We need a six-axis spot welding robot, complete with its gun and the lines that feed it. The buyers are smaller vehicle-body plants, who get it through our dealers, about 400 a year. It stands beside the line and welds steel panels around the clock, in sparks, dust and oil. Dealers' fitters service it, so they should be able to change a motor, or a wrist that we've already tested, on site with hand tools.

It should reach 2.5 m from its turning axis to the wrist centre. It carries 150 kg, with the centre of mass 200 mm out from the tool face and 100 mm to one side. Turning, shoulder and elbow need 90°/s, wrist roll and tilt 110°/s, and the tool's own turn 190°/s. I want ±180° at the base, ±270° of roll and ±100° of tilt. If the power fails it must hold still and remember where it is, and someone must be able to free one joint at a time. What's fixed to the floor has to fit in 1.5 x 1.2 m, and the whole thing stays under 2.8 t for the plants' forklifts. The tool face is ISO 9409-1-125-6-M10, because buyers own other guns. Our existing cabinet gives 400 V three-phase, 7.5 kW on average, and 24 V. The plants have their own 400 V, 80 A welding supply, 6 bar air and cooling water.

The gun should squeeze with 2.5 kN, open 100 mm and take standard 16 mm caps to ISO 5830, with cooling right up to the caps. Panels and worn caps can put the weld 8 mm away from where it was taught, and the gun mustn't bend them. We're machine builders with a small assembly crew, so as much as possible should be built on the bench. Permanent dies make no sense at this volume.

---

## What 150 kg asks of each joint

The payload weighs 1,472 N. I put the tool face 200 mm beyond the tilt axis, so the load's lever there is √(400² + 100²) = 412 mm.

| Axis | Load | Continuous torque | Motor speed at target |
|---|---|---|---|
| 1, turn | acceleration only | 19 × 195 × 0.88 = 3.26 kN m | 2,925 rpm |
| 2, shoulder | about 2.8 kN m after balancing | 3.26 kN m | 2,925 rpm |
| 3, elbow | payload 2.37 kN m, plus what the counterweight leaves of the arm's own weight | 3.26 kN m | 2,925 rpm |
| 4, roll | payload 607 N m | 8 × 124.4 × 0.95 = 945 N m | 2,280 rpm |
| 5, tilt | payload 607 N m | 8 × 147.2 × 0.90 = 1,060 N m | 2,700 rpm |
| 6, tool | payload 147 N m | 5 × 93 × 0.88 = 409 N m | 2,945 rpm |

The motors run at up to 3,000 rpm and give three times these torques for a moment. With an estimated 3,000 kg m² at full stretch, axis 1's 9.8 kN m reaches 90°/s in about 0.5 s.

## Arms, balance and stops

The lower arm is 1,050 mm long. The upper arm is 1,175 mm, set 225 mm above the elbow.

| Choice | Alternative | Why it loses |
|---|---|---|
| Elbow driven from the frame by a 400 mm crank and a parallel bar | Drive in the elbow | Axis 2 would also carry the payload's moment about the elbow: 2.8 + 2.4 = 5.2 kN m, above 3.26 |
| Two spring balancers on axis 2 | Counterweight | 5.9 kN m at 0.6 m needs 1,000 kg, which takes the robot past 3.2 t |
| Swinging stop pin on axis 1 | Fixed pin | A 50 mm pin and a 36 mm lug at radius 335 block about 15° of the turn |
| Harness looped in the foot | Straight rise to the deck | 180° over 0.46 m is 391°/m; the cable is rated 360°/m |

The linkage has a price. The two arms may differ by only 65° from square, so the wrist centre reaches 2.47 m.

**Balancers.** About 575 kg hangs beyond the elbow, payload included (estimate). That is 575 × 9.81 × 1.05 = 5.9 kN m with the lower arm level. The lower arm, bar and balancers bring it to about 7.6 kN m. Each balancer nests two springs, 18 + 6 = 24 N/mm together. At 50° forward, the worst lean, they are compressed 297 mm and pull on a 215 mm lever: 2 × 24 × 297 × 0.215 = 3.07 kN m. The motor keeps 7.6 × sin 50° − 3.07 = about 2.8 kN m. A smaller counterweight on the crank offsets part of the upper arm's own weight on axis 3.

**Stops.** The axis 1 pin meets its lug 7.4° early, then swings 10°. At the lug's top edge, 292 mm below the pivot, that gives 51 mm, or 8.7°, so the arm passes 180° either way. A plain lug on the roll axis would allow less than one turn in all. A pin in the last gear therefore drags a loose ring round to the housing's lugs, at ±300.5°. Rubber buffers end axes 2 and 5, the upper end of axis 3, and the angle between the two arms. Whether the stops withstand a full-speed impact has to be worked out: axis 1 brings ½ × 3,000 × 1.57² = 3.7 kJ.

## Three like drives, and a clear middle

Axes 1 to 3 each use the same type of motor, 65:1 hollow-shaft cycloidal reducer and 96:32 gearing, which suits dealers' stocks. Idlers set each motor aside, so a cable tube with a 50 mm bore can pass through axis 1. A crossed roller bearing, 580 mm across, carries the tilting load there. A shim ground to the measured gap keeps the reducer's own bearings from fighting it.

Three torsion cables lie in a loop of about 1.8 m between clamps, so they twist about 100°/m. They rest on the base plate, which is therefore closed under the foot except for a 40 mm drain. The plate weighs 1,235 × 1,040 × 25 mm × 7.85 g/cm³ = 252 kg.

## A wrist that comes off whole

The arm tube is an octagon, 190 mm across flats with 13 mm walls. At its cable slots the payload bends it with 1.8 kN m. Over about 280 cm³ that is 6.4 MPa, so strength doesn't set the section.

Motor 5 reaches from the wrist into the tube's end. A 50:1 right-angle gearbox turns the motion across, and gears of 18, 37 and 53 teeth drive the tilting body. The gearbox sees 360 N m, and 1,080 at peak, against ratings of 450 and 1,100. That peak counts the whole train's losses; without them it is 24 × 50 = 1,200, so motor 5's drive must be limited to less than 1,100 / 50 = 22 N m. The pinion's tooth force is 360 / 0.036 = 10 kN, and 30 kN at peak, hence module 4 and 38 mm width in case-hardened steel. The idler turns on an eccentric pin, which shares the play between both meshes.

Four M16 nuts in open side pockets hold the wrist. Its motors have plugs, so once the gun and its hose are off, a tested wrist can be exchanged with a ring spanner and a hoist.

## A gun that finds the panel

An 80 mm air cylinder gives π/4 × 80² × 0.6 = 3,016 N. Of its 125 mm stroke, 12 mm is kept for cap wear, so new caps open 113 mm. Body, cylinder and both electrodes float 10 mm on two 25 mm shafts. A 40 mm cylinder carries their weight, so the fixed cap settles on the panel instead of bending it.

Electrodes and arm are copper, for current and heat. The 28 mm horn stands 45 mm out of its seat: 3,016 × 45 / 2,130 mm³ = 64 MPa. That needs a hardened copper alloy, CuCrZr, where the model still has plain copper. A phenolic crosshead, plate and sleeves keep welding current out of the cylinder and body. A 6 mm feed tube inside each 9 mm bore brings water into the cap.

## Pieces for 400 robots a year

| Pieces | Material | Process and what it asks |
|---|---|---|
| Foot, turntable, frame, arms, crank, elbow, wrist | ductile iron | sand cast and milled; cored rooms, raised pads, flats and holes for fixtures |
| Main gear covers, counterweight | cast iron | sand cast, milled |
| Light covers, guard ring | aluminium A356 | sand cast; screw seats cut into the skin |
| Gears, layshafts | 16MnCr5 | turned, hobbed, case-hardened; seats ground, gears of axes 4 and 5 lapped in sets |
| Pins, stub shafts, tool flange | 42CrMo4 | turned; seats of rolling bearings ground |
| Balancer cans; rods | S235; S355 | sawn tube, welded; rods from ready-chromed tube |
| Springs | spring steel | coiled, shot-peened |
| Base plate, hood, shield | S235 | laser-cut, folded or welded |
| Gun top plate, side plates and body | 6061-T6 | laser-cut or milled |
| Electrode parts | copper, to become CuCrZr | bent, milled or turned |

Sand patterns suit this volume and allow closed, stiff shapes without permanent dies. Motors, reducers, bearings, seals, cylinders, transformer and connectors are bought.

## Order of building and service

1. Bolt the foot to its plate. Fit the slewing bearing, turntable, reducer and frame.
2. Lay the harness untwisted with axis 1 at zero, clamp it, and shut the connector box.
3. Join lower arm, crank and bar on the bench, and lower them between the frame's cheeks. Fit the side drives.
4. Hang the bench-built upper arm, then the balancers and wrist.
5. Add hoses and gun.

With the arm propped, the oil drained and the leads unplugged, motors 1 to 4 come out with their pinions after four screws each. Motor 4's leads unplug only at the boards in the frame, beyond the lower arm, and need couplings at the motor, like motor 5's. Two M16 jacking screws hold a balancer's springs while it is changed.

## Check against the brief

| Target | Verdict |
|---|---|
| Reach 2.5 m | missed by 31 mm: 2.47 m. The arm tube must grow by 35 mm, which adds 35 × cos 17° = 33 mm of reach, and 52 N m of payload on axis 3; the wrist's own weight moves out too, so that axis's continuous torque must be worked out again |
| 150 kg at the given offset | axes 4 to 6 have the continuous torque on paper; axes 2 and 3, which rest on estimated masses, and the bearings are to be tested; bearing and gear life in round-the-clock welding must be worked out |
| Speeds | within motor speed on all axes; loaded cycle to be tested |
| Base ±180° | stop allows it; hose life to be tested |
| Roll ±270° | stops allow ±300°; twist of leads and gun hose to be tested |
| Tilt ±100° | stops allow ±120°; room for gun and hose to be tested |
| Hold, remember, free one joint | holding met: brakes that close without power give 45 × 195 = 8.8 kN m on axes 1 to 3 and 2.2, 2.1 and 0.84 on axes 4 to 6, over twice each load above; battery-backed turn counting remembers, but how long its 61 Wh last must be worked out; the six release buttons need the cabinet's 24 V, so freeing a joint in a full power failure is missed. A 24 V battery, its size still to be worked out, must feed them then; the arm has to be slung first, as a freed joint sinks |
| Floor 1.5 × 1.2 m | met, 1.33 × 1.04 m |
| Under 2.8 t | met by estimate, about 2.4 t |
| Tool face; 16 mm caps | sizes met: six M10 on 125 mm, 80 mm pilot, 10 mm pin; 1:10 cap seats. The pilot's H7 must be added to the tolerances |
| 7.5 kW average | to be tested |
| Welding supply 400 V, 80 A | 31 kVA / 400 V = 78 A at the transformer's rating; the draw during a weld must be worked out |
| 2.5 kN; 100 mm opening | met, 3.0 kN and 113 mm |
| Cooling up to the caps | water reaches inside both; flow to be tested |
| Weld 8 mm off | met in one direction, with 10 mm of float; missed both ways, as mid-travel leaves ±5 mm. The 40 mm cylinder and the shafts need 20 mm of travel, 20 / 2 = 10 mm each way, and the transformer, only 14 mm above the gun body, must move up to clear it |
| Sparks, dust, oil | sealed joints and covered drives; to be tested |
| Site service, bench building, no permanent dies | met by the layout except for motor 4's plugs, service to be tested; two foam gaskets use simple steel-rule dies |

These weak spots stay open:
- Peak motor torque is twice the rating of the reducers on axes 1, 2, 3 and 6. Their makers must confirm the momentary limit.
- Axis 6 has no hard stop, only the controller's limit. The same goes for the lower end of axis 3 while the lower arm leans more than 45° forward. That end needs a buffer between crank and frame; where it fits has to be worked out. Axis 6 needs a stop too, as an overrun would wind up the gun's 400 V cable.
- The two tilt meshes leave 0.08 mm of play at radius 106, which is 0.9 mm at the electrodes; the buyers must say whether their welds allow it.
- At axis 3's upper stop the crank clears the power cable by an estimated 7 mm. The rubber there gives way and the cable carries 400 V, so that stop and the controller's limit must come a few degrees sooner.

The model that follows has none of the changes named here yet. All of them hold up its release: the battery, the stops and the cable's clearance protect people, motor 5's limit and the electrodes' alloy protect the parts, and the brief asks for the longer reach, the wider float, the standard tool face and motors that can be changed on site.

design.py (build123d, millimetres) builds the pieces and their assembly, and ends with product, the parts list, where each made piece names the folder of its shop programs. Its other words: bodies: what moves as one, the first standing still; joins: how the copies of a body hold; joints: a tree, each at 0 in the pose drawn; stops: copies that meet at the end of a range; loops: pins that close a linkage; couples: gears, screws, belts and cables; followers: pushed along until they touch; springs: their two ends; cables: drawn only; order: each copy with the way it comes from, and how far; show: about six seconds of the product at work; stands: false if it is held, hung or bolted down; mounted: what a wall, door or bench holds; pushed: stays until it is moved on; yearly: how many are made in a year; spec: the ratings, loads, sizes and flows of such a product; drives: what moves each axis; tools: tool points with their payload; tolerances: datums, sizes and fits that matter, by piece. Part 1 of 6:

FILE: design.py
"""Six-axis parallel-bar spot welding robot, 2.5 m reach, with its dress pack and a pneumatic C gun."""
import functools
import math
from collections import defaultdict, namedtuple
from contextlib import contextmanager

from build123d import *


# Links are drawn with x ahead, y to the robot's left and z up. A place on a face is (y, z), (x, z) or (x, y).
# A group of screws, set with a thread lock that also seals: the way the heads look, the joint face, the places, thread, clamped length, screw length, counterbore.
Bolts = namedtuple("Bolts", "way level spots m grip length sink", defaults=[0])
Gear = namedtuple("Gear", "module teeth width backlash")
Motor = namedtuple("Motor", "side length pilot circle m flange shaft reach key")
Circlip = namedtuple("Circlip", "thickness groove slot width lug eye")
Bearing = namedtuple("Bearing", "sold_as bore outside width grams proud separable", defaults=[0, False])  # proud: how far the inner ring stands out on each side


def polar(radius, angle, centre=(0, 0)):
    return centre[0] + radius * math.cos(math.radians(angle)), centre[1] + radius * math.sin(math.radians(angle))


def ring_of(diameter, count, first=0, centre=(0, 0)):
    return [polar(diameter / 2, first + 360 * k / count, centre) for k in range(count)]


def grid(us, vs):
    return [(u, v) for u in us for v in vs]


def centres(a, b):
    return a.module * (a.teeth + b.teeth) / 2


def motor_bolts(motor, way, level, at, first=45):
    return Bolts(way, level, ring_of(motor.circle, 4, first, at), motor.m, motor.flange, {6: 20, 8: 25, 10: 30}[motor.m])


def handed(bolts, hand):
    """The left side's screws (hand 1), or their mirror image on the right (hand -1)."""
    if bolts.way[1] == "y":
        return bolts._replace(way=SIDE[hand], level=hand * bolts.level)
    return bolts._replace(spots=[(x, hand * y) for x, y in bolts.spots])


SIDE = {1: "+y", -1: "-y"}
PITCH = {3: 0.5, 4: 0.7, 5: 0.8, 6: 1, 8: 1.25, 10: 1.5, 12: 1.75, 16: 2, 20: 2.5, 24: 3}
CLEARANCE = {3: 3.4, 4: 4.5, 5: 5.5, 6: 6.6, 8: 9, 10: 11, 12: 13.5, 16: 17.5, 20: 22, 24: 28}
COUNTERBORE = {5: 10, 6: 12, 8: 15, 10: 18, 12: 20, 16: 26, 20: 33, 24: 48}
WASHERS = {8: (8.4, 16, 1.6), 12: (13, 24, 2.5), 24: (25, 44, 4)}  # bore, outside and thickness, ISO 7089
TWIST_DRILL, CARBIDE_DRILL = 0.3, 0.18  # the length of the point, in diameters
PRESS, SLIP, SPIGOT, RING_PRESS, LEAD_IN = 0.04, 0.04, 0.1, 0.02, 0.8
SPOT_FACE = 1.5  # how far a screw's seat is cut into a cast skin
EDGE_BREAK = 0.3  # the chamfer on cut edges that a hand meets

AXIS_2 = (240, 800)
LOWER_ARM, CRANK_ARM, ARM_OFFSET, UPPER_ARM, HAND = 1050, 400, 225, 1175, 200
LEAN, DIP, BEND = -57, -16, 106  # axes 2, 3 and 5
ARM_RANGE, CRANK_RANGE, ROLL_RANGE, BEND_RANGE = (-70, 85), (-28, 110), 300, 120  # the controller's limits
OVERRUN = 0.5  # the end stops lie so many degrees beyond them
# Each joint has a reamed hole in both its links. A gauge goes into the two at one angle only, and there the resolver's zero is set
GAUGE_PIN, GAUGE_LEAN, CRANK_GAUGE = 8, 20, (-340, -55)  # axis 2 is gauged leaning forward, the others at 0

# Bought drives and bearings
MAIN_MOTOR = Motor(150, 220, 110, 180, 10, 14, 32, 50, 10)
ROLL_MOTOR = Motor(130, 265, 110, 145, 8, 12, 16, 51, 5)
BEND_MOTOR = Motor(100, 230, 95, 115, 8, 10, 19, 35, 6)
TURN_MOTOR = Motor(90, 180, 80, 100, 6, 10, 16, 30, 5)
KEY_RISE = {5: 2, 6: 2.5, 8: 3, 10: 3, 14: 3.5, 20: 4.5}  # by the key's width, DIN 6885
KEY_PRESS = 0.02
REDUCER_OUTPUT, REDUCER_BODY, REDUCER_FLANGE, REDUCER_SHAFT, REDUCER_BORE = 245, 280, 335, 80, 60
REDUCER_RING, REDUCER_SEAT, GEAR_FLOOR, GEAR_PLANE, GEAR_ROOF, MOTOR_SEAT = 84, 95, 125, 135, 171, 185  # from the output face
CASE_SPOTS, OUTPUT_SPOTS = ring_of(308, 16, 11.25), ring_of(195, 12, 15)
CLOCK_PIN = polar(195 / 2, 0)  # a dowel turns each reducer's output to its screws
MAIN_RATIO, BEVEL_RATIO, TURN_RATIO = 65, 50, 93
BEARINGS = {
    "Idler bearing": Bearing("double row angular contact ball bearing 3306", 30, 72, 30.2, 530),
    "Crank bearing": Bearing("sealed deep groove ball bearing 61852", 260, 320, 28, 4800),
    "Elbow bearing": Bearing("taper roller bearing 33113", 65, 110, 34, 1300),
    "Bar bearing": Bearing("sealed spherical roller bearing BS2-2210", 50, 90, 28, 700),
    "Eye bearing": Bearing("sealed maintenance-free spherical plain bearing GE40", 40, 62, 28, 310, 3),
    "Front tube bearing": Bearing("taper roller bearing 32926", 130, 180, 32, 2400),
    "Rear tube bearing": Bearing("taper roller bearing 32922", 110, 150, 25, 1250),
    "Layshaft bearing": Bearing("cylindrical roller bearing NJ205", 25, 52, 15, 140, separable=True),
    "Tilt bearing": Bearing("sealed angular contact ball bearing 71920", 100, 140, 20, 800),
    "Wrist idler bearing": Bearing("double row full complement cylindrical roller bearing NNC4914", 70, 100, 30, 780),
}
PIN_CLIP, BAR_CLIP = Circlip(1.75, 37.5, 1.85, 4.4, 6, 2.5), Circlip(3, 93.5, 3.15, 7.6, 8.6, 3.5)  # DIN 471 for 40, DIN 472 for 90
SEALS = {"Front tube seal": (150, 180, 15), "Rear tube seal": (95, 120, 12), "Elbow seal": (65, 95, 10), "Cable tube seal": (56, 72, 8)}

# The gears of axes 1 to 4 run in oil, behind joint faces with liquid gasket; those of the wrist run in grease
# Spur gears
# Each tooth is thinned by BACKLASH where a reducer follows, and by FINE_BACKLASH on axes 4 and 5, whose gears are lapped and kept as sets after hardening
BACKLASH, FINE_BACKLASH, IDLER_LIP = 0.15, 0.02, 3
MAIN_PINION, SMALL_IDLER, LARGE_IDLER, INPUT_WHEEL = (Gear(2.5, teeth, 30, BACKLASH) for teeth in (32, 56, 72, 96))
ROLL_PINION, FIRST_WHEEL = Gear(1.5, 21, 22, FINE_BACKLASH), Gear(1.5, 111, 20, FINE_BACKLASH)
FIRST_PINION, SECOND_WHEEL = Gear(2, 17, 29, FINE_BACKLASH), Gear(2, 85, 25, FINE_BACKLASH)
SECOND_PINION, TUBE_WHEEL = Gear(3, 17, 44, FINE_BACKLASH), Gear(3, 80, 40, FINE_BACKLASH)
BEND_PINION, BEND_IDLER, TILT_WHEEL = (Gear(4, teeth, 38, FINE_BACKLASH) for teeth in (18, 37, 53))
SECOND_PRESS, END_FLOAT = 0.06, 0.5  # the second gear's shrink fit, and each layshaft's room between its bearings

# Base plate and foot
PLATE_T, PLATE_REAR, PLATE_FRONT, PLATE_HALF, FENCE_R = 25, -715, 520, 520, 516
PLATE_DRAIN = 40  # under the foot, where the plate carries the harness's loop
FOOT_R, FOOT_RIM, NECK_R, FOOT_SEAT = 412, 160, 300, 275
BOX_REAR, BOX_HALF, BOX_TOP = -690, 250, 130
FLOOR_BOLTS = Bolts("+z", 0, [polar(412, pair + step) for pair in (50, 130, 230, 310) for step in (-7, 7)], 24, 86, 110, 4)
FOOT_DOWELS = grid((0,), (-385, 385))
STEP_T, PANEL_T, GASKET_T, BOX_WALL = 8, 4, 2, 14
STEP_BOLTS = Bolts("+z", BOX_TOP, grid((-660, -470), (-238, 238)), 6, STEP_T + GASKET_T, 20)
PANEL_BOLTS = Bolts("-x", BOX_REAR, grid((-238, 238), (30, 95)), 6, PANEL_T + GASKET_T, 16)
SOCKET_SPOTS = [(y, 68) for y in (-145, 0, 145)]
# Bulkhead housings of sizes 24B and 16B: pitch of the screws along the flange, length of the cut-out, places
SOCKETS = {"Power socket": (130, 112, SOCKET_SPOTS[:1]), "Base socket": (103, 86, SOCKET_SPOTS[1:])}
SOCKET_ROWS, SOCKET_CUT_OUT = (-16, 16), 35
SOCKET_BOLTS = Bolts("-x", BOX_REAR - PANEL_BOLTS.grip, [(y + u, z + v) for pitch, _, spots in SOCKETS.values() for y, z in spots for u, v in grid((-pitch / 2, pitch / 2), SOCKET_ROWS)], 4, 6, 12)
RATING_BOLTS = Bolts("+y", BOX_HALF + 14, grid((-640, -520), (88,)), 5, 2, 12)
HOOD_X, HOOD_BENDS = (-705, -565), [(520, 90), (735, 45), (805, 45)]
HOOD_BOLTS = Bolts("+z", 0, grid((-680, -605), (-485,)), 6, 4, 16)
MEDIA_FACE, COUPLING_SPOTS, WELD_GLAND, FLOOR_CLAMP = HOOD_X[1] - 10, grid((-475,), (55, 115, 175)), (-395, 190), (-233, -460)
WELD_LINE, GLAND_THREAD = 24, 32
FOOT_EARTH, EARTH_BOSS, MEDIA_EARTH = (-600, -190), 26, (-360, 140)

# Axis 1
SLEW_OUTSIDE, SLEW_RACE, SLEW_BORE, SLEW_HEIGHT = 580, 480, 380, 75
TABLE_SEAT, FRAME_SEAT, DECK = FOOT_SEAT + SLEW_HEIGHT, FOOT_SEAT + GEAR_FLOOR, FOOT_SEAT + MOTOR_SEAT
SWING_ANGLE = 231
SWING_IDLER = polar(centres(INPUT_WHEEL, SMALL_IDLER), SWING_ANGLE)
SWING_MOTOR = polar(centres(SMALL_IDLER, MAIN_PINION), SWING_ANGLE - 24, SWING_IDLER)
CABLE_TUBE = 56
# The harness is clamped in the connector box and on the deck. Between the two it lies in a loose loop in the foot, and rises from there through the cable tube
# Each cable's diameter, its place across the clamps, and its place at the tube's top
HARNESS = {"power": (22, -18, (-7, -8)), "user": (8, 2, (9, 2)), "signal": (16, 19, (-7, 12))}
CLEAT_LONG, CLEAT_WIDE, CLEAT_HALF, CLEAT_PITCH, CLEAT_SQUEEZE, CLEAT_BOSS = 30, 100, 20, 80, 0.6, 18
CLEATS = {"base": (-480, 26), "frame": (94, DECK + 25)}  # how far ahead of axis 1 each clamp stands, and the height of its seat
CLEAT_BOLTS = {body: Bolts("+z", seat, grid((x,), (-CLEAT_PITCH / 2, CLEAT_PITCH / 2)), 6, 2 * CLEAT_HALF, 50) for body, (x, seat) in CLEATS.items()}
LOOP_R, RISE_R = 230, 160  # the loop on the base plate, and its rise to the axis as seen from above
RISE = [(8, 0), (42, 2), (75, 13), (106, 35), (134, 70), (157, 122), (174, 190)]  # degrees round the rise, and height over the plate
# The stop pin hangs in a tower. A lug on the foot pushes it to the end of its slot, just past 180 degrees either way.
TOWER_ANGLE, TOWER_TOP = 135, 565
STOP_R, STOP_D, STOP_PIVOT, STOP_TIP, STOP_PLAY, STOP_SWING, STOP_LUG = 335, 50, 520, 212, 30, 10, 36
STOP_SCREW = Bolts("+x", STOP_R - STOP_D / 2 - 1, [(0, STOP_PIVOT)], 16, 75, 100)
TOWER_BOLTS = Bolts("+z", TOWER_TOP, [polar(across, TOWER_ANGLE + 90, polar(radius, TOWER_ANGLE)) for radius, across in grid((294, 364), (-46, 46))], 6, 3, 12)
SWING_FILL, SWING_DRAIN = (-130, 0), polar(42, SWING_ANGLE - 9, SWING_MOTOR)
SLEW_BOLTS = Bolts("+z", FOOT_SEAT, ring_of(540, 20, 9), 16, 50, 80, 18)
TABLE_BOLTS = Bolts("+z", TABLE_SEAT, ring_of(420, 16, SWING_ANGLE + 11.25), 16, 32, 60, 18)
FRAME_BOLTS = Bolts("+z", FRAME_SEAT, [polar(272, hand * angle) for angle in (6, 18, 30, 163, 174) for hand in SIDE], 20, 32, 60, 2)
FRAME_DOWELS = [polar(245, 186), polar(275, 312)]
# The slewing bearing fixes the turntable's height. The gap left under the reducer's flange is measured, and a shim is ground to it, so that neither bearing strains the other.
SHIM_T = 2
CASE_FLANGE_BOLTS = Bolts("+z", REDUCER_SEAT, CASE_SPOTS, 12, 20, 40)
SWING_CASE_BOLTS = CASE_FLANGE_BOLTS._replace(level=FOOT_SEAT + REDUCER_SEAT - SHIM_T, grip=CASE_FLANGE_BOLTS.grip + SHIM_T)
SWING_OUTPUT_BOLTS = Bolts("+z", FOOT_SEAT, OUTPUT_SPOTS, 16, 112, 140, 18)
SWING_SEAT = DECK + SPOT_FACE
SWING_MOTOR_BOLTS = motor_bolts(MAIN_MOTOR, "+z", SWING_SEAT, SWING_MOTOR)
RING_BOLTS = Bolts("-z", FRAME_SEAT, [(x, hand * y) for x, y in ((150, 288), (245, 265), (275, 185)) for hand in SIDE], 8, 8 - SPOT_FACE, 20, SPOT_FACE)
RING_SECTION = [(306, 400), (436, 400, 4), (446, 422, 12), (476, 419, 34), (513, 388, 20), (515, 368), (507, 368), (505, 384, 14), (473, 411, 28), (452, 414, 5), (442, 392, 11), (306, 392)]
RING_FROM, RING_ARC, RING_CLAMP, HOSE_R = -97, 200, -102, 468
RING_CLAMP_SCREW = Bolts("+z", 412, [polar(HOSE_R, RING_CLAMP)], 10, 12 - SPOT_FACE, 20, SPOT_FACE)

# Frame and shoulder drives
HUB_Y, CHEEK_Y, CHEEK_FLOOR, RIM_Y = 120, 175, 208, 225
SPLIT_Y = HUB_Y + MOTOR_SEAT
PLUG_SEAT = SPLIT_Y + 57
UPPER_IDLER = polar(centres(INPUT_WHEEL, LARGE_IDLER), 173, AXIS_2)
LOWER_IDLER = polar(centres(LARGE_IDLER, SMALL_IDLER), 260, UPPER_IDLER)
SHOULDER_MOTOR = polar(centres(SMALL_IDLER, MAIN_PINION), 262, LOWER_IDLER)
SHOULDER_DRAIN = polar(43, -90, SHOULDER_MOTOR)
CASE_R, LOBE_R = 200, 138
IDLER_ROOM, IDLER_WALL = 79, 17
LIFTING_EYES = [(437, 960), (-104, 922)]
PEDESTAL = [(-135, FRAME_SEAT), (305, FRAME_SEAT), (400, 628, 12), (240, 720), (-135, 690, 25)]
CHEEK = [(-135, 560), (370, 560), (462, 700, 80), (478, 915, 30), (400, 985, 30), (200, 995, 60), (-140, 925, 30)]
BOARD_POCKET = [(152, 577, 12), (152, 453, 30), (298, 453, 12), (348, 577, 12)]
POCKET_LID = [(130, 597, 22), (130, 432, 52), (312, 432, 22), (380, 597, 14)]
LID_BOLTS = Bolts("+y", SPLIT_Y, [(143, 584), (360, 587), (303, 443), (141, 490)], 6, 8 - SPOT_FACE, 16, SPOT_FACE)
COVER_BOLTS = Bolts("+y", SPLIT_Y, [polar(CASE_R - 14, a, AXIS_2) for a in (90, 55, 18, -18, -48, -76, -105)] + [polar(LOBE_R - 14, a, UPPER_IDLER) for a in (88, 135, 178, 200, 226)] + [(112, 966)], 10, 15, 35, 1.5)
OIL_PLUGS = [polar(160, 124, AXIS_2), polar(160, 222, AXIS_2)]
LEVEL_PLUG, LEVEL_SEAT = polar(66, 174, UPPER_IDLER), SPLIT_Y + 56
SHOULDER_CASE_BOLTS = Bolts("+y", HUB_Y + REDUCER_SEAT, [(AXIS_2[0] + u, AXIS_2[1] + v) for u, v in CASE_SPOTS], 12, 20, 40)
SHOULDER_MOTOR_BOLTS = motor_bolts(MAIN_MOTOR, "+y", SPLIT_Y, SHOULDER_MOTOR)
BOARD_AT, BOARD_SIZE, BOARD_T, BOARD_FLOOR, BOARD_LIFT = (232, 517), (130, 90), 1.6, CHEEK_Y + 65, 12
LEAD_WAY, CHEEK_WAY, CHEEK_WAY_D = (141, 530), (BOARD_AT[0], 500), 56
BOARD_HOLES = grid((-60, 60), (-40, 40))
BOARD_BOLTS = Bolts("+y", BOARD_FLOOR, [(BOARD_AT[0] + u, BOARD_AT[1] + v) for u, v in BOARD_HOLES], 4, BOARD_LIFT + BOARD_T, 20)
BRAKE_FIRST, BRAKE_PITCH, BUTTON_ROW = -32, 16, 22  # the plugs on the brake board
RESOLVER_FIRST, RESOLVER_PITCH = -50, 20  # those on the measurement board
BUTTON_FIELD, BUTTON_SLANT, BUTTON_SEAT = (270, 517), 55, -SPLIT_Y - 8  # each button lies 4 below the rim of its own well, where only a fingertip reaches it
BUTTONS = [polar(across, BUTTON_SLANT + 90, polar(along, BUTTON_SLANT, BUTTON_FIELD)) for along, across in grid((-36, 0, 36), (-13, 13))]
BATTERY_AT, BATTERY_PLUG = (212, 515), (58, 20)
BATTERY_BOLTS = Bolts("-y", SPLIT_Y + 43, [(BATTERY_AT[0], BATTERY_AT[1] + v) for v in (-38, 38)], 4, 3, 10)
STAY_BENDS, STAY_CLAMP = [(647, 90)], (-112, 812)
STAY_BOLTS = Bolts("-y", -SPLIT_Y, [(-112, 585), (-112, 615)], 8, 8, 20)

# Lower arm, crank and bar. Rows: height, rear, front, half width, corner radius
ARM_ROWS = [(120, -120, 140, 111, 30), (230, -98, 160, 116, 34), (380, -80, 150, 129, 40), (640, -76, 116, 149, 42), (800, -82, 112, 158, 40), (935, -86, 104, 160, 36)]
ARM_WALL, HUB_R, FORK_GAP, EAR_Y, EAR_R = 17, 188, 100, 175, 72
CRANK_FACE, CRANK_WEB, CRANK_HALF, BAR_GAP, BAR_HALF, BAR_EYE = HUB_Y - 55, 38, 92, 40, 30, 62
BAR_SEAT, BAR_HEAD, BAR_HEAD_Y, BAR_NOSE = 60, 68, 82, 40  # a headed pin from the left and a sleeve from the right clamp the bar's bearing between them
BAR_SCREW = Bolts("-y", -60, [(0, 0)], 12, 17, 40, 13)
ARM_BOLTS = Bolts("-y", -HUB_Y, OUTPUT_SPOTS, 16, 112, 140)
CRANK_BOLTS = Bolts("+y", CRANK_FACE - 5, OUTPUT_SPOTS, 16, 172, 200)
HUB_BOLTS = Bolts("+y", CRANK_BOLTS.level, ring_of(160, 3, 60), 10, 49, 70, 11)  # they hold crank and hub together until the reducer is on
ARM_LID_BOLTS = Bolts("+x", 122, grid((-70, 70), (675, 770, 865)), 6, 3, 16)
ARM_STAY_BENDS, ARM_STAY_CLAMP = [(120, 55), (263, -55)], (-918, 503)
ARM_STAY_BOLTS = Bolts("-x", -82, grid((-55, -85), (740,)), 10, 8, 20)
CRANK_SIDE = [(-40, 110, 20), (-330, 50, 60), (-486, 104, 8), (-486, 10), (-650, 10), (-650, -38, 10), (-330, -155, 80), (-40, -135, 20)]
WEIGHT_BOLTS = Bolts("+z", 10, grid((-545, -600), (-66, 66)), 20, 90, 120, 45)
# Counterweight rows: height, rear, front, half width, corner radius
WEIGHT_ROWS = [(-228, -778, -750, 40, 12), (-197, -790, -735, 105, 22), (-130, -800, -700, 152, 34), (-50, -804, -662, 170, 40), (15, -804, -654, 160, 40), (80, -798, -654, 118, 30), (190, -778, -654, 88, 16)]
BUFFER_X, BUFFER_SEAT, BUFFER_TILT = -459, -119, 28  # in a frame that is turned to the lower arm's back, which the crank's buffers meet squarely
BUFFER_SPOTS = grid((BUFFER_X,), (-66, 66))  # they meet the lower arm when axis 3 is more than 65 degrees ahead of axis 2
DECK_BUFFERS, DECK_BUFFER_SEAT = grid((-186,), (-35, 35)), DECK - 2  # the counterweight's arm meets them at the upper end of axis 3
ARM_BUFFER, ARM_LUG_R, ARM_LUG_ANGLE, ARM_LUG_HALF, ARM_LUG_Y = 20, 218, 63, 26, -147  # a lug on the lower arm's hub carries a buffer for each end of axis 2
ARM_LUG = (0, -ARM_LUG_ANGLE, 0)
LEDGE_DEPTHS = (34, 60)  # of the frame's ledges that those buffers meet, with the arm leaning back and forward
BACK_BUFFERS, BACK_BUFFER_SEAT = grid((-65, 65), (690,)), -86  # the elbow's tail meets them when axis 3 is 66 degrees behind axis 2

# Balancers, measured from the upper pivot toward the lower one
BALANCER_Y, BALANCER_PIN = 285, (285, 1068)
CAN_D, CAN_WALL, CAN_TOP, CAN_END, CAP_T = 200, 5, 55, 730, 20
ROD_D, ROD_BORE, ROD_LENGTH, PISTON_T, EYE_BASE, EYE_T = 70, 56, 645, 25, 40, 30
GUIDE_D, GUIDE_LENGTH, PISTON_LIP, BUSH_FLANGE, BUSH_LENGTH = 48, 635, 5, 5, 25
# Wire, outside and active coils. The tube guides the outer spring and the rod the inner one; they are wound to opposite hands, shot-peened and greased
SPRINGS = {"Outer spring": (18, 182, 13), "Inner spring": (10, 96, 26)}
SPRING_FREE = 820
SPRING_RING, SPRING_WELL, SPRING_RING_T = 144, 98, 8  # a ring on piston and rod cap keeps their ends apart
EYE_SEAT, EYE_SHOULDER, PIVOT_END = BALANCER_Y - BEARINGS["Eye bearing"].width / 2, 46, BALANCER_Y + 13
EYE_JOURNAL = (40 - SLIP / 2, PIVOT_END - EYE_SEAT)
PIVOT_SCREW = Bolts("+z", PIVOT_END, [(0, 0)], 12, 6, 30, 12)
ELBOW_AT = polar(LOWER_ARM, 90 - LEAN, AXIS_2)
BALANCER_SPAN = math.dist(ELBOW_AT, BALANCER_PIN)
ROD_START = BALANCER_SPAN - EYE_BASE - 5 - ROD_LENGTH
SPRING_START = ROD_START - 10 + PISTON_T
SPRING_FITTED = CAN_END - CAP_T - SPRING_START
BRACKET_Y, BRACKET_HALF = BALANCER_Y - 72, 35
PIN_CLIP_Y = BRACKET_Y - BRACKET_HALF - 1  # a circlip behind the bracket's cast face keeps the pin in
BRACKET_BOLTS = Bolts("+z", 1008, [(BALANCER_PIN[0] + u, BRACKET_Y + v) for u, v in grid((-64, 64), (-17, 17))], 16, 22, 45, 14)

# Elbow housing and axis 4, from the elbow
TUBE_AT = (0, ARM_OFFSET)
SECOND_SHAFT = polar(centres(TUBE_WHEEL, SECOND_PINION), 155, TUBE_AT)
FIRST_SHAFT = polar(centres(SECOND_WHEEL, FIRST_PINION), 256, SECOND_SHAFT)
ROLL_MOTOR_AT = polar(centres(FIRST_WHEEL, ROLL_PINION), 176, FIRST_SHAFT)
NOSE_X, CASE_FRONT, CASE_FLOOR, CASE_SPLIT, CASE_ROOF, CASE_REAR = 130, -180, -205, -295, -325, -355
BARREL_R, LUG_Y, TAIL_HALF, SHIELD_Y, LOAD_PAD = 118, 96, 90, 160, ARM_OFFSET + 122
STUB_FLOOR, STUB_WALL, STUB_PRESS = 33, 18, 0.06
STUB_SCREW = PIVOT_SCREW._replace(level=STUB_FLOOR, grip=PIVOT_END + PIVOT_SCREW.grip - STUB_FLOOR, length=300)
# Axis 4 makes more than a full turn, so a pin in the tube gear drags a loose ring round until the ring's nose meets a lug in the housing
DRAG_RING, DRAG_T, DRAG_NOSE, DRAG_R, DRAG_AT = 148, 33.5, 13, 88, 270
DRAG_HOME = 180 + math.degrees(math.atan2(TUBE_AT[1] - FIRST_SHAFT[1], -FIRST_SHAFT[0]))
DRAG_PIN, DRAG_MEET = polar(DRAG_R, DRAG_HOME), math.degrees(math.asin((DRAG_NOSE + 8) / DRAG_R))
ROLL_MOTOR_BOLTS = motor_bolts(ROLL_MOTOR, "+x", CASE_FRONT, ROLL_MOTOR_AT)
CASE_BOLTS = Bolts("-x", CASE_SPLIT, [(-60, 90)] + [polar(136, a, TUBE_AT) for a in (-75, -35, 0, 62)] + [polar(100, a, SECOND_SHAFT) for a in (85, 130)] + [polar(82, a, ROLL_MOTOR_AT) for a in (180, 255)] + [polar(96, 268, FIRST_SHAFT)], 8, 35, 50, 1.5)
CASE_DOWELS = [polar(136, 31, TUBE_AT), polar(80, 200, ROLL_MOTOR_AT)]
ELBOW_PLUGS, ELBOW_EARTH = [polar(72, -90, FIRST_SHAFT), polar(72, 105, SECOND_SHAFT)], (-130, 122)
DOME_BOLTS = Bolts("-x", CASE_REAR, grid((-88, 88), (165, 270)), 6, 16, 30, SPOT_FACE)
# Cable dome rows: x, half width, bottom, top
DOME_ROWS = [(CASE_REAR, 112, 88, 345), (-400, 108, 90, 325), (-450, 98, 95, 255), (-488, 72, 112, 190)]
SHIELD_BOLTS = Bolts("+y", SHIELD_Y, grid((-140, 50), (185, 265)), 8, 4, 20)
SHIELD_BENDS = [(348, 45), (423, 45)]
PLUG_BOLTS = Bolts("+y", SHIELD_Y + SHIELD_BOLTS.grip, grid((-420,), (235, 325)), 6, 8, 20)
GAUGE_BOLTS = Bolts("+y", SHIELD_Y + SHIELD_BOLTS.grip, grid((-20,), (235, 325)), 6, 8, 20)
SIGNAL_PLUG = (-420, 386)  # on the shield's flat
SIGNAL_BOLTS = Bolts("-z", 0, ring_of(44, 2, 90, SIGNAL_PLUG), 6, 8, 20)
BOOM_D, BOOM_START, BOOM_LEGS, BOOM_CLAMPS = 30, (-400, 450), (1130, 170), [(770, 0), (1130, 104)]
TUBE_REAR, TUBE_FRONT, TUBE_FLATS, TUBE_CORNER = 135, 700, 190, 54
TUBE_BOLTS = Bolts("+x", TUBE_REAR, ring_of(110, 4, -15) + ring_of(110, 4, 15), 16, 35, 55)
TUBE_PILOT, TUBE_SEATS, TUBE_SEAT_D = 80, ring_of(62, 4), 78  # each pair of these screws has one milled seat
OUTLET_BOLTS = Bolts("-y", -99, grid((330, 460), (-21, 21)), 5, 3, 12)
OUTLET_SPOTS = [(x, 0) for x in (350, 380, 410, 440)]
STRIP_BOLTS = Bolts("+y", 98, grid((330, 500, 670), (-24, 24)), 5, 3, 12)

# Wrist, from its centre
WRIST_REAR = TUBE_FRONT - UPPER_ARM
STUD_SPOTS, WRIST_FLANGE, NUT_SEAT = ring_of(160, 4, 45), 22, 28
WRIST_DOWELS = [(20, 83), (-20, -83)]
THROAT, TILT_GAP, TILT_SEAT, TILT_SHOULDER = -180, 96, 87, 101
WRIST_GEARS, WRIST_SPLIT, WRIST_LEFT, HATCH_Y, BEVEL_SEAT = -122, -150, 140, 104, -94
BEND_IDLER_AT = (-centres(TILT_WHEEL, BEND_IDLER), 0)
BEVEL_AT = (BEND_IDLER_AT[0] - centres(BEND_IDLER, BEND_PINION), 0)
BEVEL_INPUT, BEVEL_SIDE, BEVEL_SPIGOT, BEVEL_BOSS = BEVEL_AT[0] - 76, 128, 60, 103
# The screws of the bevel gearbox, the tilt gear and the idler's pin are of class 12.9
BEVEL_BOLTS, BEVEL_DOWEL = Bolts("-y", BEVEL_SEAT, ring_of(84, 8, 22.5, BEVEL_AT), 10, 15, 35, 10), polar(42, 180, BEVEL_AT)
BEND_KEY = (45, 14, -6, 84, 5.5)
# The idler's journal is off its seat's centre; turning the pin before its screw is drawn shares the play between the two meshes
ECCENTRIC, IDLER_FACE, IDLER_SEAT, IDLER_SEAT_DEPTH, IDLER_COLLAR = 0.15, WRIST_GEARS + 5, 56, 32, 9
IDLER_SCREW = Bolts("-y", IDLER_FACE + IDLER_SEAT_DEPTH + 1, [(BEND_IDLER_AT[0], -ECCENTRIC)], 16, 55, 80, 17)
WRIST_BUFFER, WRIST_BUFFER_X, NOSE_R = 17, 137, 91  # the tilt body's nose meets one at each end of axis 5
WRIST_STOPS = {"-z": BEND_RANGE + OVERRUN, "+z": -BEND_RANGE - OVERRUN}
BEND_MOTOR_BOLTS = motor_bolts(BEND_MOTOR, "-x", BEVEL_INPUT, (0, 0), 0)
TAIL_PLUG = (32, 10)  # where a lead leaves the tail of motor 5 or 6: beside its axis, behind its end
COUPLING_BOLTS = Bolts("+z", BEND_MOTOR.length, ring_of(40, 2), 4, 3, 10)
COUPLING_SCREW = COUPLING_BOLTS._replace(level=0, spots=COUPLING_BOLTS.spots[:1])
WRIST_COVER_BOLTS = Bolts("-y", WRIST_SPLIT, [polar(120, a) for a in (-90, -54, -18, 18, 54, 90)] + [(x, hand * z) for x, z in ((-140, 117), (-240, 94), (-341, 56)) for hand in SIDE], 6, 8, 20, 12)
WRIST_CAP_BOLTS = Bolts("+y", WRIST_LEFT, ring_of(162, 6, 30) + grid((-195,), (-24, 24)), 6, 8, 20, 8)
HATCH_BOLTS = Bolts("+y", HATCH_Y, grid((-372, -230), (-73, 73)), 6, 8 - SPOT_FACE, 16, SPOT_FACE)
TRUNNION_BOLTS = Bolts("+y", TILT_SEAT, ring_of(72, 8), 12, 31, 50, 13)
TILT_DOWEL, *TILT_WHEEL_SPOTS = ring_of(74, 8)
TILT_WHEEL_BOLTS = Bolts("-y", -TILT_SEAT, TILT_WHEEL_SPOTS, 16, 57, 80, 16)
TILT_REAR, TURN_MOTOR_X, TILT_NOSE, TURN_OUTPUT, TURN_BODY = -105, 98, 150, 178, 140
TURN_CASE_BOLTS = Bolts("+x", TILT_NOSE, ring_of(162, 12, 15), 8, 14, 30)
TURN_MOTOR_BOLTS = motor_bolts(TURN_MOTOR, "-x", TURN_MOTOR_X, (0, 0))
TILT_CAP_BOLTS = Bolts("-x", TILT_REAR, grid((-52, 52), (-63, 63)), 6, 8, 20, 1.5)
FLANGE_BOLTS = Bolts("+x", TURN_OUTPUT, ring_of(98, 12, 15), 8, 12, 25, 10)
FLANGE_D, FLANGE_PILOT, TOOL_CIRCLE = 160, 80, 125  # ISO 9409-1-125-6-M10
TOOL_SPOTS, TOOL_PIN = ring_of(TOOL_CIRCLE, 6), polar(TOOL_CIRCLE / 2, 90)

# Gun, from the middle of the tool flange, hanging down
GUN_X, JAW_X, HORN_X, GUN_HALF, GUN_PLATE = 100, -60, 15, 70, 20
ADAPTER_T, ADAPTER_END, GUN_TOP, GUN_EAVES, BODY_TOP, BODY_BOTTOM = 22, -125, -137, -157, -530, -590
CROSSHEAD_TOP, HOLDER_TOP, HOLDER_BOTTOM, WELD_Z, HORN_Z = -695, -740, -800, -1040, -1130
TIP_GAP, GUN_STROKE, CAP_LENGTH, GUIDE_AT, AIR_PORT_X = 12, 125, 20, (168, -25), GUN_X + 33
CAP_WEAR = 12  # the stroke that is left when new caps meet
GUN_OPEN = TIP_GAP + CAP_WEAR - GUN_STROKE
ELECTRODE_D, SHANK_SEAT, HORN_SEAT, HOLDER_HALF, JAW_HALF, JAW_END = 24, 30, 42, 32, 22, HORN_X + 40
HORN_D, HORN_BEND, CAP_TAPER, CAP_SEAT = 28, 45, 11.8, 14  # the caps sit in 1:10 tapers, ISO 5830
# Body, cylinder and both electrodes float on two shafts. A small cylinder bears their weight and lays the fixed cap on the work, however far it has worn
FLOAT, FLOAT_AT, FLOAT_SHAFTS, FLOAT_SHAFT, FLOAT_BUSH = 10, (24, 0), grid((24,), (-30, 30)), 25, 32
BLOCK_BOTTOM, BLOCK_TOP, BODY_HALF, SHAFT_SEAT = -495, -400, GUN_HALF - 2, 50
INSULATOR_T, SLEEVE_D, SLEEVE_FLANGE, SLEEVE_NOSE = 3, 17, 3, 8
WATER_BORE, FEED_TUBE, WATER_BACK, WATER_IN = 9, 6, 6, 20  # the two ports lie so far behind a seat
FEED_NOSE = 2  # the feed tubes stand so far out of their electrodes, inside the caps
PORT_THREAD, PORT_PITCH = 9.73, 0.907  # G1/8
HOLDER_PORTS = {-1: (GUN_X, HOLDER_BOTTOM + SHANK_SEAT + WATER_IN), 1: (GUN_X, HOLDER_BOTTOM + SHANK_SEAT + WATER_BACK)}
JAW_PORTS = {1: (JAW_END - HORN_SEAT - WATER_IN, HORN_Z), -1: (JAW_END - HORN_SEAT - WATER_BACK, HORN_Z)}
LUG_BOLTS, HOLDER_LUG, JAW_LUG = Bolts("+z", 0, grid((-16, 16), (0,)), 10, 10, 25), (GUN_X - 34, HOLDER_BOTTOM + 20), (JAW_X - 30, -690)
TOOL_BOLTS = Bolts("-z", 0, [(v, u) for u, v in TOOL_SPOTS], 10, ADAPTER_T, 35)
ADAPTER_BOLTS = Bolts("+z", GUN_TOP, grid((-104, 104), (-54, 54)), 12, ADAPTER_END - GUN_TOP, 30)
ROOF_BOLTS = Bolts("+z", GUN_EAVES, grid((-120, -10, 100), (-80, 80)), 10, GUN_PLATE, 40)
BLOCK_BOLTS = Bolts("+y", GUN_HALF, grid((10, 32), (-437, -474)), 10, GUN_PLATE, 35)
FLOAT_BOLTS = Bolts("+z", BLOCK_TOP, grid((FLOAT_AT[0] - 19, FLOAT_AT[0] + 19), (-19, 19)), 5, 45 + FLOAT, 65)  # ISO 21287
TRANSFORMER_BOLTS = Bolts("+y", GUN_HALF, grid((-115, -40), (-270, -490)), 10, GUN_PLATE, 40)
CYLINDER_BOLTS = Bolts("-z", BODY_TOP, ring_of(104, 4, 45, (GUN_X, 0)), 10, BODY_TOP - BODY_BOTTOM - 11, 65, 11)
JAW_BOLTS = Bolts("+z", BODY_BOTTOM - INSULATOR_T - SLEEVE_NOSE, [(JAW_X - 17, 0), (JAW_X + 17, 0)], 12, 53, 80, 18)
HOLDER_BOLTS = Bolts("+z", HOLDER_TOP, grid((GUN_X - 22, GUN_X + 22), (-20, 20)), 8, CROSSHEAD_TOP - HOLDER_TOP - 9, 50, 9)
GUARD_T = 6
GUARD_BOLTS = Bolts("-y", -GUN_HALF - GUN_PLATE, [(-120, -320), (-60, -320), (-75, -520)], 8, 40 + GUARD_T, 60)
VALVE_BOLTS = Bolts("+y", GUN_HALF + GUN_PLATE, [(20, -330), (20, -410)], 6, 40, 50)
HORN_SCREW = Bolts("-y", -JAW_HALF, [(HORN_X + 20, HORN_Z)], 10, 6, 16)  # its tip sits in a dimple, which sets the horn upright
WASHER_T = WASHERS[8][2]
GUN_CLAMPS = [(5, -205), (22, -505)]
HOSE_D, CLAMP_RISE = 70, 50
TRAY_R = FENCE_R - HOSE_D / 2 - 1  # the hose lies between the fences and the floor bolts' bosses

ORANGE, BLACK, SLATE, GREY, STEEL = "#e2571e paint", "#1d1e20 paint", "#505358 paint", "#cfd1cc paint", "steel"


# ---------------------------------------------------------------- sketches and features
PIECES, FEATURES = {}, [[]]


def piece(name, material=None, finish=None, **sold):
    """Lists a piece, and keeps with its shape the features that it was built from."""
    def listed(make):
        entry = sold if "bought" in sold else {"folder": name.lower().replace(" ", "_"), **sold}
        PIECES[name] = {key: value for key, value in {**entry, "material": material, "finish": finish}.items() if value}

        @functools.cache
        @functools.wraps(make)
        def build():
            FEATURES.append([])
            shape = make()
            build.features = FEATURES.pop()
            return shape
        build.title = name
        return build
    return listed


def note(kind, **sizes):
    FEATURES[-1].append({"kind": kind, **sizes})


def sign(way):
    return 1 if way[0] == "+" else -1


def spot(way, level, at=(0, 0)):
    return Vector({"x": (level, *at), "y": (at[0], level, at[1]), "z": (*at, level)}[way[-1]])


def on(way, level, at=(0, 0), turn=0):
    """The place on a face, with z along the way that the face looks."""
    face = Plane(spot(way, level, at), x_dir=spot(way, 0, polar(1, turn)), z_dir=spot(way, sign(way)))
    return face.location


def laid(axis, level, sketch):
    return {"x": Plane.YZ.offset(level), "y": Plane.XZ.offset(-level), "z": Plane.XY.offset(level)}[axis].location * sketch


def closed(bends):
    """A face from corners (one point), arcs (three points) and curves (more), joined by straight lines."""
    edges = []
    for here, ahead in zip(bends, bends[1:] + bends[:1]):
        if len(here) >= 3:
            edges.append(Edge.make_three_point_arc(*here) if len(here) == 3 else Edge.make_spline([Vector(at) for at in here]))
        if math.dist(here[-1], ahead[0]) > 1e-6:
            edges.append(Edge.make_line(here[-1], ahead[0]))
    face = Face(Wire(edges))
    return face if face.normal_at().Z > 0 else -face


def outline(corners):
    """A polygon; a third number rounds that corner."""
    bends = []
    for before, corner, after in zip(corners[-1:] + corners, corners, corners[1:] + corners[:1]):
        if len(corner) == 2:
            bends.append([corner])
            continue
        at, radius = Vector(corner[:2]), corner[2]
        a, b = (Vector(before[:2]) - at).normalized(), (Vector(after[:2]) - at).normalized()
        half = math.acos(a.dot(b)) / 2
        arc = at + a * radius / math.tan(half), at + (a + b).normalized() * (radius / math.sin(half) - radius), at + b * radius / math.tan(half)
        bends.append([(p.X, p.Y) for p in arc])
    return closed(bends)


def belt(*wheels):
    """The outline that wraps circles (centre, radius), listed anticlockwise."""
    normals = [math.degrees(math.atan2(b[1] - a[1], b[0] - a[0]) - math.acos((ra - rb) / math.dist(a, b))) for (a, ra), (b, rb) in zip(wheels, wheels[1:] + wheels[:1])]
    return closed([[polar(radius, start + (end - start) % 360 * k / 2, centre) for k in range(3)] for (centre, radius), start, end in zip(wheels, normals[-1:] + normals, normals)])


def disc(diameter, at=(0, 0)):
    return Face(Wire.make_circle(diameter / 2, Plane((*at, 0))))


def rect(u0, u1, v0, v1, radius=0):
    return outline([(u, v, radius) if radius else (u, v) for u, v in ((u0, v0), (u1, v0), (u1, v1), (u0, v1))])


def square(side, at=(0, 0), radius=0):
    return rect(at[0] - side / 2, at[0] + side / 2, at[1] - side / 2, at[1] + side / 2, radius)


def octagon(wide, high, corner, radius=6):
    u, v = wide / 2, high / 2
    half = [(u, corner - v), (u, v - corner), (u - corner, v), (corner - u, v)]
    return outline([(s * a, s * b, radius) for s in (1, -1) for a, b in half])


def merged(first, *others):
    return (first + list(others)).faces()[0]


def pierced(sketch, *openings):
    return (sketch - list(openings)).faces()[0]


def slab(axis, sketch, start, end, edges=(0, 0), mode=Mode.ADD):
    """Extrudes one sketch or several from one level to another, and rounds the rims at those levels."""
    with BuildPart() as body:
        for face in sketch if isinstance(sketch, list) else [sketch]:
            extrude(laid(axis, start, face), abs(end - start), dir=spot(axis, end - start).normalized())
        for level, radius in zip((start, end), edges):
            if radius:
                fillet(body.edges().filter_by_position(Axis((0, 0, 0), spot(axis, 1)), level - 0.01, level + 0.01), radius)
    add(body.part, mode=mode)


def hollow(axis, sketch, start, end, edges=(0, 0)):
    slab(axis, sketch, start, end, edges, Mode.SUBTRACT)


def flow(axis, sections, ruled=False, mode=Mode.ADD):
    loft([laid(axis, level, sketch) for level, sketch in sections], ruled=ruled, mode=mode)


def spun(profile, arc=360):
    return Solid.revolve(laid("y", 0, outline(profile)), arc, Axis.Z)


def dome(way, at, profile, mode=Mode.ADD):
    """Revolves a profile of (radius, distance along the way)."""
    add(on(way, 0, at) * spun(profile), mode=mode)


def stair(steps, start=0, inside=False):
    """The contour (radius, z) of steps (diameter, length), with a lead-in on each free edge."""
    out, points, z = -1 if inside else 1, [], start
    for k, (diameter, length, *_) in enumerate(steps):
        drops = [out * (diameter - steps[n][0]) / 2 if 0 <= n < len(steps) else LEAD_IN for n in (k - 1, k + 1)]
        drops = [0 if drop < 3 and "groove" in (steps[n] if 0 <= n < len(steps) else ()) else drop for n, drop in zip((k - 1, k + 1), drops)]
        low, high = (max(0, drop if drop < 1.4 else min(LEAD_IN, length - 0.5)) * bool(diameter) for drop in drops)
        r = diameter / 2
        points += [(r - out * low, z), (r, z + low), (r, z + length - high), (r - out * high, z + length)]
        z += length
    return [p for p, q in zip(points, [None] + points) if q is None or math.dist(p, q) > 1e-6]


def turned(outer, inner=None, start=0):
    """Revolves steps (diameter, length) about z. A third entry is a thread's pitch, "ground" or "groove"."""
    inner = inner or [(0, sum(step[1] for step in outer))]
    revolve(laid("y", 0, outline(stair(outer, start) + stair(inner, start, True)[::-1])), Axis.Z)
    note("turned", outer=outer, inner=inner, start=start)


def tube(diameter, wall, length):
    slab("z", pierced(disc(diameter), disc(diameter - 2 * wall)), 0, length)
    note("tube", d=diameter, wall=wall, length=length)


def profiled(sketch, thickness):
    slab("z", sketch, 0, thickness)
    note("profiled", sketch=sketch, thickness=thickness)


def as_cast(body, *faced):
    """Ends the cast shape. faced: (way, level) of each face that is then milled flat."""
    note("casting", shape=body.part)
    for way, level in faced:
        note("face", way=way, level=level)


def sunk(way, level, spots, profile, turn=(0, 0, 0)):
    """turn: how far the face is turned about x, y and z."""
    cutter = spun(profile)
    add([Rot(*turn) * on(way, level, at) * cutter for at in spots], mode=Mode.SUBTRACT)


def bore(way, level, spots, diameter, depth, fit=False):
    """Flat-bottomed bores; one that fits something has a lead-in."""
    r = diameter / 2
    mouth = [(r + LEAD_IN, 0), (r, -LEAD_IN)] if fit else [(r, 0)]
    sunk(way, level, spots, [(0, 0), *mouth, (r, -depth), (0, -depth)])
    note("bore", way=way, level=level, spots=spots, d=diameter, depth=depth, fit=fit)


def undercut(way, level, spots, diameter, width, mouth, entry=None):
    """A groove in a bore, or a screw's seat behind a wall. The cutter goes in through a hole of the mouth's size: each spot's own, or the one at the entry."""
    sunk(way, level, spots, [(0, 0), (diameter / 2, 0), (diameter / 2, -width), (0, -width)])
    note("undercut", way=way, level=level, spots=spots, d=diameter, depth=width, mouth=mouth, entry=entry)


def motor_seat(motor, bolts, at):
    """A cast pad under the motor's flange and screws, which is milled flat."""
    side = motor.pilot + 22
    pad = merged(square(side, at, 8), *[disc(2 * motor.m, screw) for screw in bolts.spots])
    slab(bolts.way[1], pad, bolts.level - sign(bolts.way) * 5, bolts.level)
    note("pad", way=bolts.way, level=bolts.level, spots=[at], sketch=pad, side=side, corners=max(math.hypot(side, side), motor.circle + 2 * motor.m), d=motor.circle, depth=0)


def cleat_bosses(bolts, floor):
    """Under a harness clamp"""
    slab("z", [disc(CLEAT_BOSS, at) for at in bolts.spots], floor, bolts.level + SPOT_FACE)


def cleat_seats(bolts):
    bore("+z", bolts.level + SPOT_FACE, bolts.spots, CLEAT_BOSS + 2, SPOT_FACE)
    tapped(bolts)


def drill(way, level, spots, diameter, depth, ream=False, turn=(0, 0, 0), point=0):
    sunk(way, level, spots, [(0, 0), (diameter / 2, 0), (diameter / 2, -depth), (0, -depth - point * diameter)], turn)
    note("hole", way=way, level=level, spots=spots, d=diameter, depth=depth, ream=ream, turn=turn, point=point)


def tap(way, level, spots, m, depth, pitch=None, through=False, turn=(0, 0, 0), point=0):
    pitch = pitch or PITCH[m]
    core, deep = round(m - pitch + 0.01, 1), depth + (0 if through else 2 * pitch)
    tip = [] if through else [(core / 2, -depth), (core / 2, -deep)]
    sunk(way, level, spots, [(0, 0), (m / 2, 0), (m / 2, -depth), *tip, (0, -deep - point * core)], turn)
    note("hole", way=way, level=level, spots=spots, d=core, depth=deep, tap=m, pitch=pitch, tap_depth=depth, turn=turn, point=point)


def oil_hole(way, level, spots, wall):
    """For a taper plug."""
    tap(way, level, spots, 16, wall, 1.5, through=True)


def gauge_hole(way, level, at, depth=12):
    drill(way, level, [at], GAUGE_PIN, depth, ream=True)


def water_ways(way, mouth, at, seat, point):
    """Behind an electrode's seat: a chamber for the water that comes back, then the bore that grips the feed tube."""
    drill(way, mouth, [at], WATER_BORE, seat + WATER_BACK + 4, point=point)
    drill(way, mouth, [at], FEED_TUBE, seat + WATER_IN + 3)


def water_port(way, level, at):
    tap(way, level, [at], PORT_THREAD, 8, PORT_PITCH)
    drill(way, level, [at], 5, abs(level))


def tapped(bolts, through=0, point=0):
    depth = through or math.ceil(bolts.length - bolts.grip + 2 * PITCH[bolts.m])
    tap(bolts.way, bolts.level, bolts.spots, bolts.m, depth, through=bool(through), point=point)


def cleared(bolts):
    seat = bolts.level + sign(bolts.way) * bolts.grip
    if bolts.sink:
        bore(bolts.way, seat + sign(bolts.way) * bolts.sink, bolts.spots, COUNTERBORE[bolts.m], bolts.sink)
    drill(bolts.way, seat, bolts.spots, CLEARANCE[bolts.m], bolts.grip)


def fluted(bolts, rim):
    """Cast recesses round the screw heads, open toward the rim."""
    radius, floor = COUNTERBORE[bolts.m] / 2 + 1.5, bolts.level + sign(bolts.way) * (bolts.grip + bolts.sink)
    outward = [(rim.outer_wire().closest_points(at)[0] - Vector(at)).normalized() * 30 + Vector(at) for at in bolts.spots]
    hollow(bolts.way[1], [belt((at, radius), ((out.X, out.Y), radius + 3)) for at, out in zip(bolts.spots, outward)], floor, floor + sign(bolts.way) * 60)


def washered(bolts):
    """The same screws as the piece under their washers sees them."""
    thickness = WASHERS[bolts.m][2]
    return bolts._replace(grip=bolts.grip - thickness, sink=bolts.sink + thickness)


def upright(bolts, level=0):
    """The same screws for a piece that is drawn about z."""
    return bolts._replace(way="+z", level=level)

def holes_for(bolts):
    return [disc(CLEARANCE[bolts.m], at) for at in bolts.spots]


def threads(way, level, spots, m, depth, pitch=None, male=False):
    """The threads of a bought part, from a face inward."""
    return [{"male": male, "d": m, "pitch": pitch or PITCH[m], "from": list(spot(way, level, at)), "to": list(spot(way, level - sign(way) * depth, at))} for at in spots]


def threads_for(bolts):
    return threads(bolts.way, bolts.level, bolts.spots, bolts.m, math.ceil(bolts.length - bolts.grip + 2 * PITCH[bolts.m]))


def tip_diameter(gear):
    return gear.module * (gear.teeth + 2)


def teeth(gear, start=0):
    """Cuts involute gaps, 20 degrees, leaving a tooth on +x."""
    pitch_r, pressure = gear.module * gear.teeth / 2, math.radians(20)
    base_r, root_r, top_r = pitch_r * math.cos(pressure), pitch_r - 1.25 * gear.module, pitch_r + 1.1 * gear.module

    def flank(radius, hand, inward=0):
        roll = math.acos(min(1, base_r / radius))
        half = (math.pi * gear.module / 2 + gear.backlash) / (2 * pitch_r) - math.tan(pressure) + pressure + math.tan(roll) - roll - inward / radius
        return polar(radius, 180 / gear.teeth + hand * math.degrees(half))
    low_r, blend = max(base_r, root_r), 0.48 * gear.module
    root = [polar(blend, a, (root_r + blend, blend)) for a in (180, 225, 270)] if gear.teeth < 30 else [(root_r, 0)]
    radii = (low_r, pitch_r, top_r) if gear.backlash == BACKLASH or base_r < root_r - gear.module else [low_r + (top_r - low_r) * (k / 6) ** 1.5 for k in range(7)]
    gap = closed([[flank(r, -1, inward) for r, inward in root], [flank(r, -1) for r in radii], [polar(top_r + 2, 180 / gear.teeth)], [flank(r, 1) for r in radii[::-1]], [flank(r, 1, inward) for r, inward in root[::-1]]])
    cutter = Solid.extrude(laid("z", start, gap), (0, 0, gear.width))
    add([Rot(0, 0, 360 * k / gear.teeth) * cutter for k in range(gear.teeth)], mode=Mode.SUBTRACT)
    note("teeth", gear=gear, start=start)


def keyway(shaft, key, length):
    top = shaft / 2 + KEY_RISE[key] + 0.3
    hollow("z", rect(0, top, -key / 2, key / 2), 0, length)
    note("keyway", w=key, top=top, length=length)


def keyseat(shaft, key, start, end, depth):
    hollow("x", belt(((0, start + key / 2), key / 2), ((0, end - key / 2), key / 2)), shaft / 2 - depth, shaft / 2 + 1)
    note("slot", way="+x", level=shaft / 2, spots=[(0, start + key / 2), (0, end - key / 2)], d=key, depth=depth)


def fitted_key(shaft, key, start, end):
    """The key that a bought shaft comes with."""
    slab("x", belt(((0, start + key / 2), key / 2), ((0, end - key / 2), key / 2)), shaft / 2 - 3, shaft / 2 + KEY_RISE[key])


BEND_RADIUS, K_FACTOR = 1.5, 0.43  # the inside radius, in thicknesses


def bend_zone(thickness, line, angle):
    """Where a bend starts and ends in the flat, and the axis that it turns about."""
    radius = BEND_RADIUS * thickness
    allowance = math.radians(abs(angle)) * (radius + K_FACTOR * thickness)
    start = line - allowance / 2
    return start, start + allowance, Axis((0, start, thickness + radius if angle > 0 else -radius), (angle, 0, 0))


def beyond(thickness, bends):
    """Where the flat's coordinates lie after the bends (line, angle)."""
    place = Location()
    for line, angle in bends:
        start, end, axis = bend_zone(thickness, line, angle)
        place = place * Pos(axis.position) * Rot(angle, 0, 0) * Pos(-axis.position) * Pos(0, start - end, 0)
    return place


def sheet(flat, thickness, bends=()):
    """A cut blank, folded along lines of constant y."""
    far, done = 3000, -3000
    for k, (line, angle) in enumerate(bends):
        start, end, axis = bend_zone(thickness, line, angle)
        place, zone = beyond(thickness, bends[:k]), (flat & rect(-far, far, start, end)).bounding_box()
        add(place * Solid.extrude((flat & rect(-far, far, done, start)).faces()[0], (0, 0, thickness)))
        add(place * Solid.revolve(laid("y", start, rect(zone.min.X, zone.max.X, 0, thickness)), abs(angle), axis))
        done = end
    add(beyond(thickness, bends) * Solid.extrude((flat & rect(-far, far, done, far)).faces()[0], (0, 0, thickness)))
    note("sheet", flat=flat, thickness=thickness, bends=bends)


def break_edges(body):
    """All square edges of a sheet or tube that is too long for the tumbler."""
    normals = defaultdict(list)
    for face in body.faces():
        for edge in face.edges():
            normals[edge].append(face.normal_at(edge @ 0.5))
    chamfer([edge for edge, sides in normals.items() if sides[0].dot(sides[-1]) < 0.1], EDGE_BREAK)


def rims(body, diameter):
    return body.edges().filter_by(GeomType.CIRCLE).filter_by(lambda edge: edge.is_closed and round(2 * edge.radius, 1) == diameter)


def rolled(radius, thickness, height, arc):
    revolve(laid("y", 0, rect(radius, radius + thickness, 0, height)), Axis.Z, arc)
    note("rolled", radius=radius, thickness=thickness, height=height, arc=arc)


def elbowed(diameter, wall, first, radius, second, flat=0):
    """Rod, tube or flat bar that runs along x and bends square toward y; the legs are measured to the corner."""
    corner = (first - radius, radius)
    path = Wire([Edge.make_line((0, 0), (first - radius, 0)), Edge.make_three_point_arc(*(polar(radius, a, corner) for a in (-90, -45, 0))), Edge.make_line((first, radius), (first, second))])
    solid = rect(-diameter / 2, diameter / 2, -flat / 2, flat / 2, 4) if flat else disc(diameter)
    section = pierced(solid, disc(diameter - 2 * wall)) if wall else solid
    sweep(laid("x", 0, section), path)
    note("bent", d=diameter, wall=wall, first=first, radius=radius, second=second, flat=flat)


MIDDLE = [(0, 0)]
IRON, ALLOY, MILD, SHAFT_STEEL, GEAR_STEEL, PLATE_ALLOY = "ductile iron", "aluminium A356", "mild steel S235", "alloy steel 42CrMo4", "case-hardening steel 16MnCr5", "aluminium 6061-T6"


# ---------------------------------------------------------------- castings
def box_hatch():
    return rect(BOX_REAR + 16, -456, 24 - BOX_HALF, BOX_HALF - 24)


@piece("Foot", IRON, ORANGE)
def make_foot():
    top = FOOT_SEAT + 5
    with BuildPart() as foot:
        dome("+z", (0, 0), [(0, 0), (FOOT_R, 0), (FOOT_R - 5, FOOT_RIM, 8), (372, FOOT_RIM, 12), (NECK_R + 4, 205, 20), (NECK_R, top), (0, top)])
        slab("x", outline([(-BOX_HALF - 22, 0), (BOX_HALF + 22, 0), (BOX_HALF, BOX_TOP), (-BOX_HALF, BOX_TOP)]), BOX_REAR, -290)
        slab("z", Rot(0, 0, TOWER_ANGLE + 180) * rect(NECK_R - 10, STOP_R + 27, -STOP_LUG / 2, STOP_LUG / 2, 5), FOOT_RIM - 5, STOP_TIP + 16, (0, 2))
        dome("+z", (0, 0), [(0, 0), (388, 0), (384, 118, 20), (275, 188, 20), (248, 238, 12), (0, 238)], Mode.SUBTRACT)
        rib = outline([(120, 245), (120, 200, 10), (330, 40, 30), (395, 40), (395, 125), (280, 200), (270, 245)])
        add([Rot(0, 0, 30 + 60 * k) * Solid.extrude(laid("y", -9, rib), (0, 18, 0)) for k in range(6)])
        slab("z", [disc(92, (0.98 * x, 0.98 * y)) & disc(2 * FOOT_R - 16) for x, y in FLOOR_BOLTS.spots], 0, 140)
        slab("z", [disc(64, at) for at in FLOOR_BOLTS.spots], 0, 90, (0, 2))
        hollow("z", [disc(58, at) for at in FLOOR_BOLTS.spots], 90, 200)
        scallops = [at for at in ring_of(2 * FOOT_R - 24, 36) if min(math.dist(at, bolt) for bolt in FLOOR_BOLTS.spots) > 65]
        hollow("z", [disc(42, at) for at in scallops], FOOT_RIM - 20, 200)
        hollow("z", pierced(rect(BOX_REAR - 10, -300, 24 - BOX_HALF, BOX_HALF - 24), disc(2 * FOOT_R + 10), *[disc(76, at) for at in FLOOR_BOLTS.spots]), BOX_WALL, BOX_TOP - BOX_WALL)
        hollow("z", box_hatch(), BOX_TOP - BOX_WALL, BOX_TOP)
        hollow("x", outline([(-110, BOX_WALL), (110, BOX_WALL), (110, 105, 25), (-110, 105, 25)]), -440, -350)  # cable way, which also drains the box
        slab("z", disc(26, FOOT_EARTH), BOX_WALL, EARTH_BOSS)
        cleat_bosses(CLEAT_BOLTS["base"], BOX_WALL)
        slab("z", [disc(46, at) for at in FOOT_DOWELS], 0, 45, (0, 6))
        slab("y", rect(-665, -495, 64, 112, 6), BOX_HALF, RATING_BOLTS.level)
        as_cast(foot, ("-z", 0), ("+z", top))
        bore("+z", top, MIDDLE, SLEW_OUTSIDE + SPIGOT, 5, fit=True)
        bore("+z", FOOT_SEAT, MIDDLE, 72, 37, fit=True)
        cleared(washered(FLOOR_BOLTS))
        tapped(SWING_OUTPUT_BOLTS, through=37)
        tap("+z", EARTH_BOSS, [FOOT_EARTH], 6, 14)
        cleat_seats(CLEAT_BOLTS["base"])
        drill("-z", 0, FOOT_DOWELS, 16, 24, ream=True)
        drill("+z", FOOT_SEAT, [CLOCK_PIN], 10, 14, ream=True)
        gauge_hole("-x", -NECK_R - 2, (0, 255))
        for bolts in (SLEW_BOLTS, STEP_BOLTS, PANEL_BOLTS, RATING_BOLTS):
            tapped(bolts)
    return foot.part


TOWER = Rot(0, 0, TOWER_ANGLE)
TOWER_BASE = TOWER * rect(270, 385, -80, 80, 16)
TOWER_FLAT = rect(-270, -150, 301, 350)  # takes off a corner, so that the frame lies on its cheek in the fixture


def table_outline():
    return merged(disc(2 * NECK_R), square(176, SWING_MOTOR, 22), TOWER_BASE)


def stop_slot(play):
    return TOWER * belt(*[((STOP_R, across), STOP_D / 2 + 1) for across in (-play, play)])
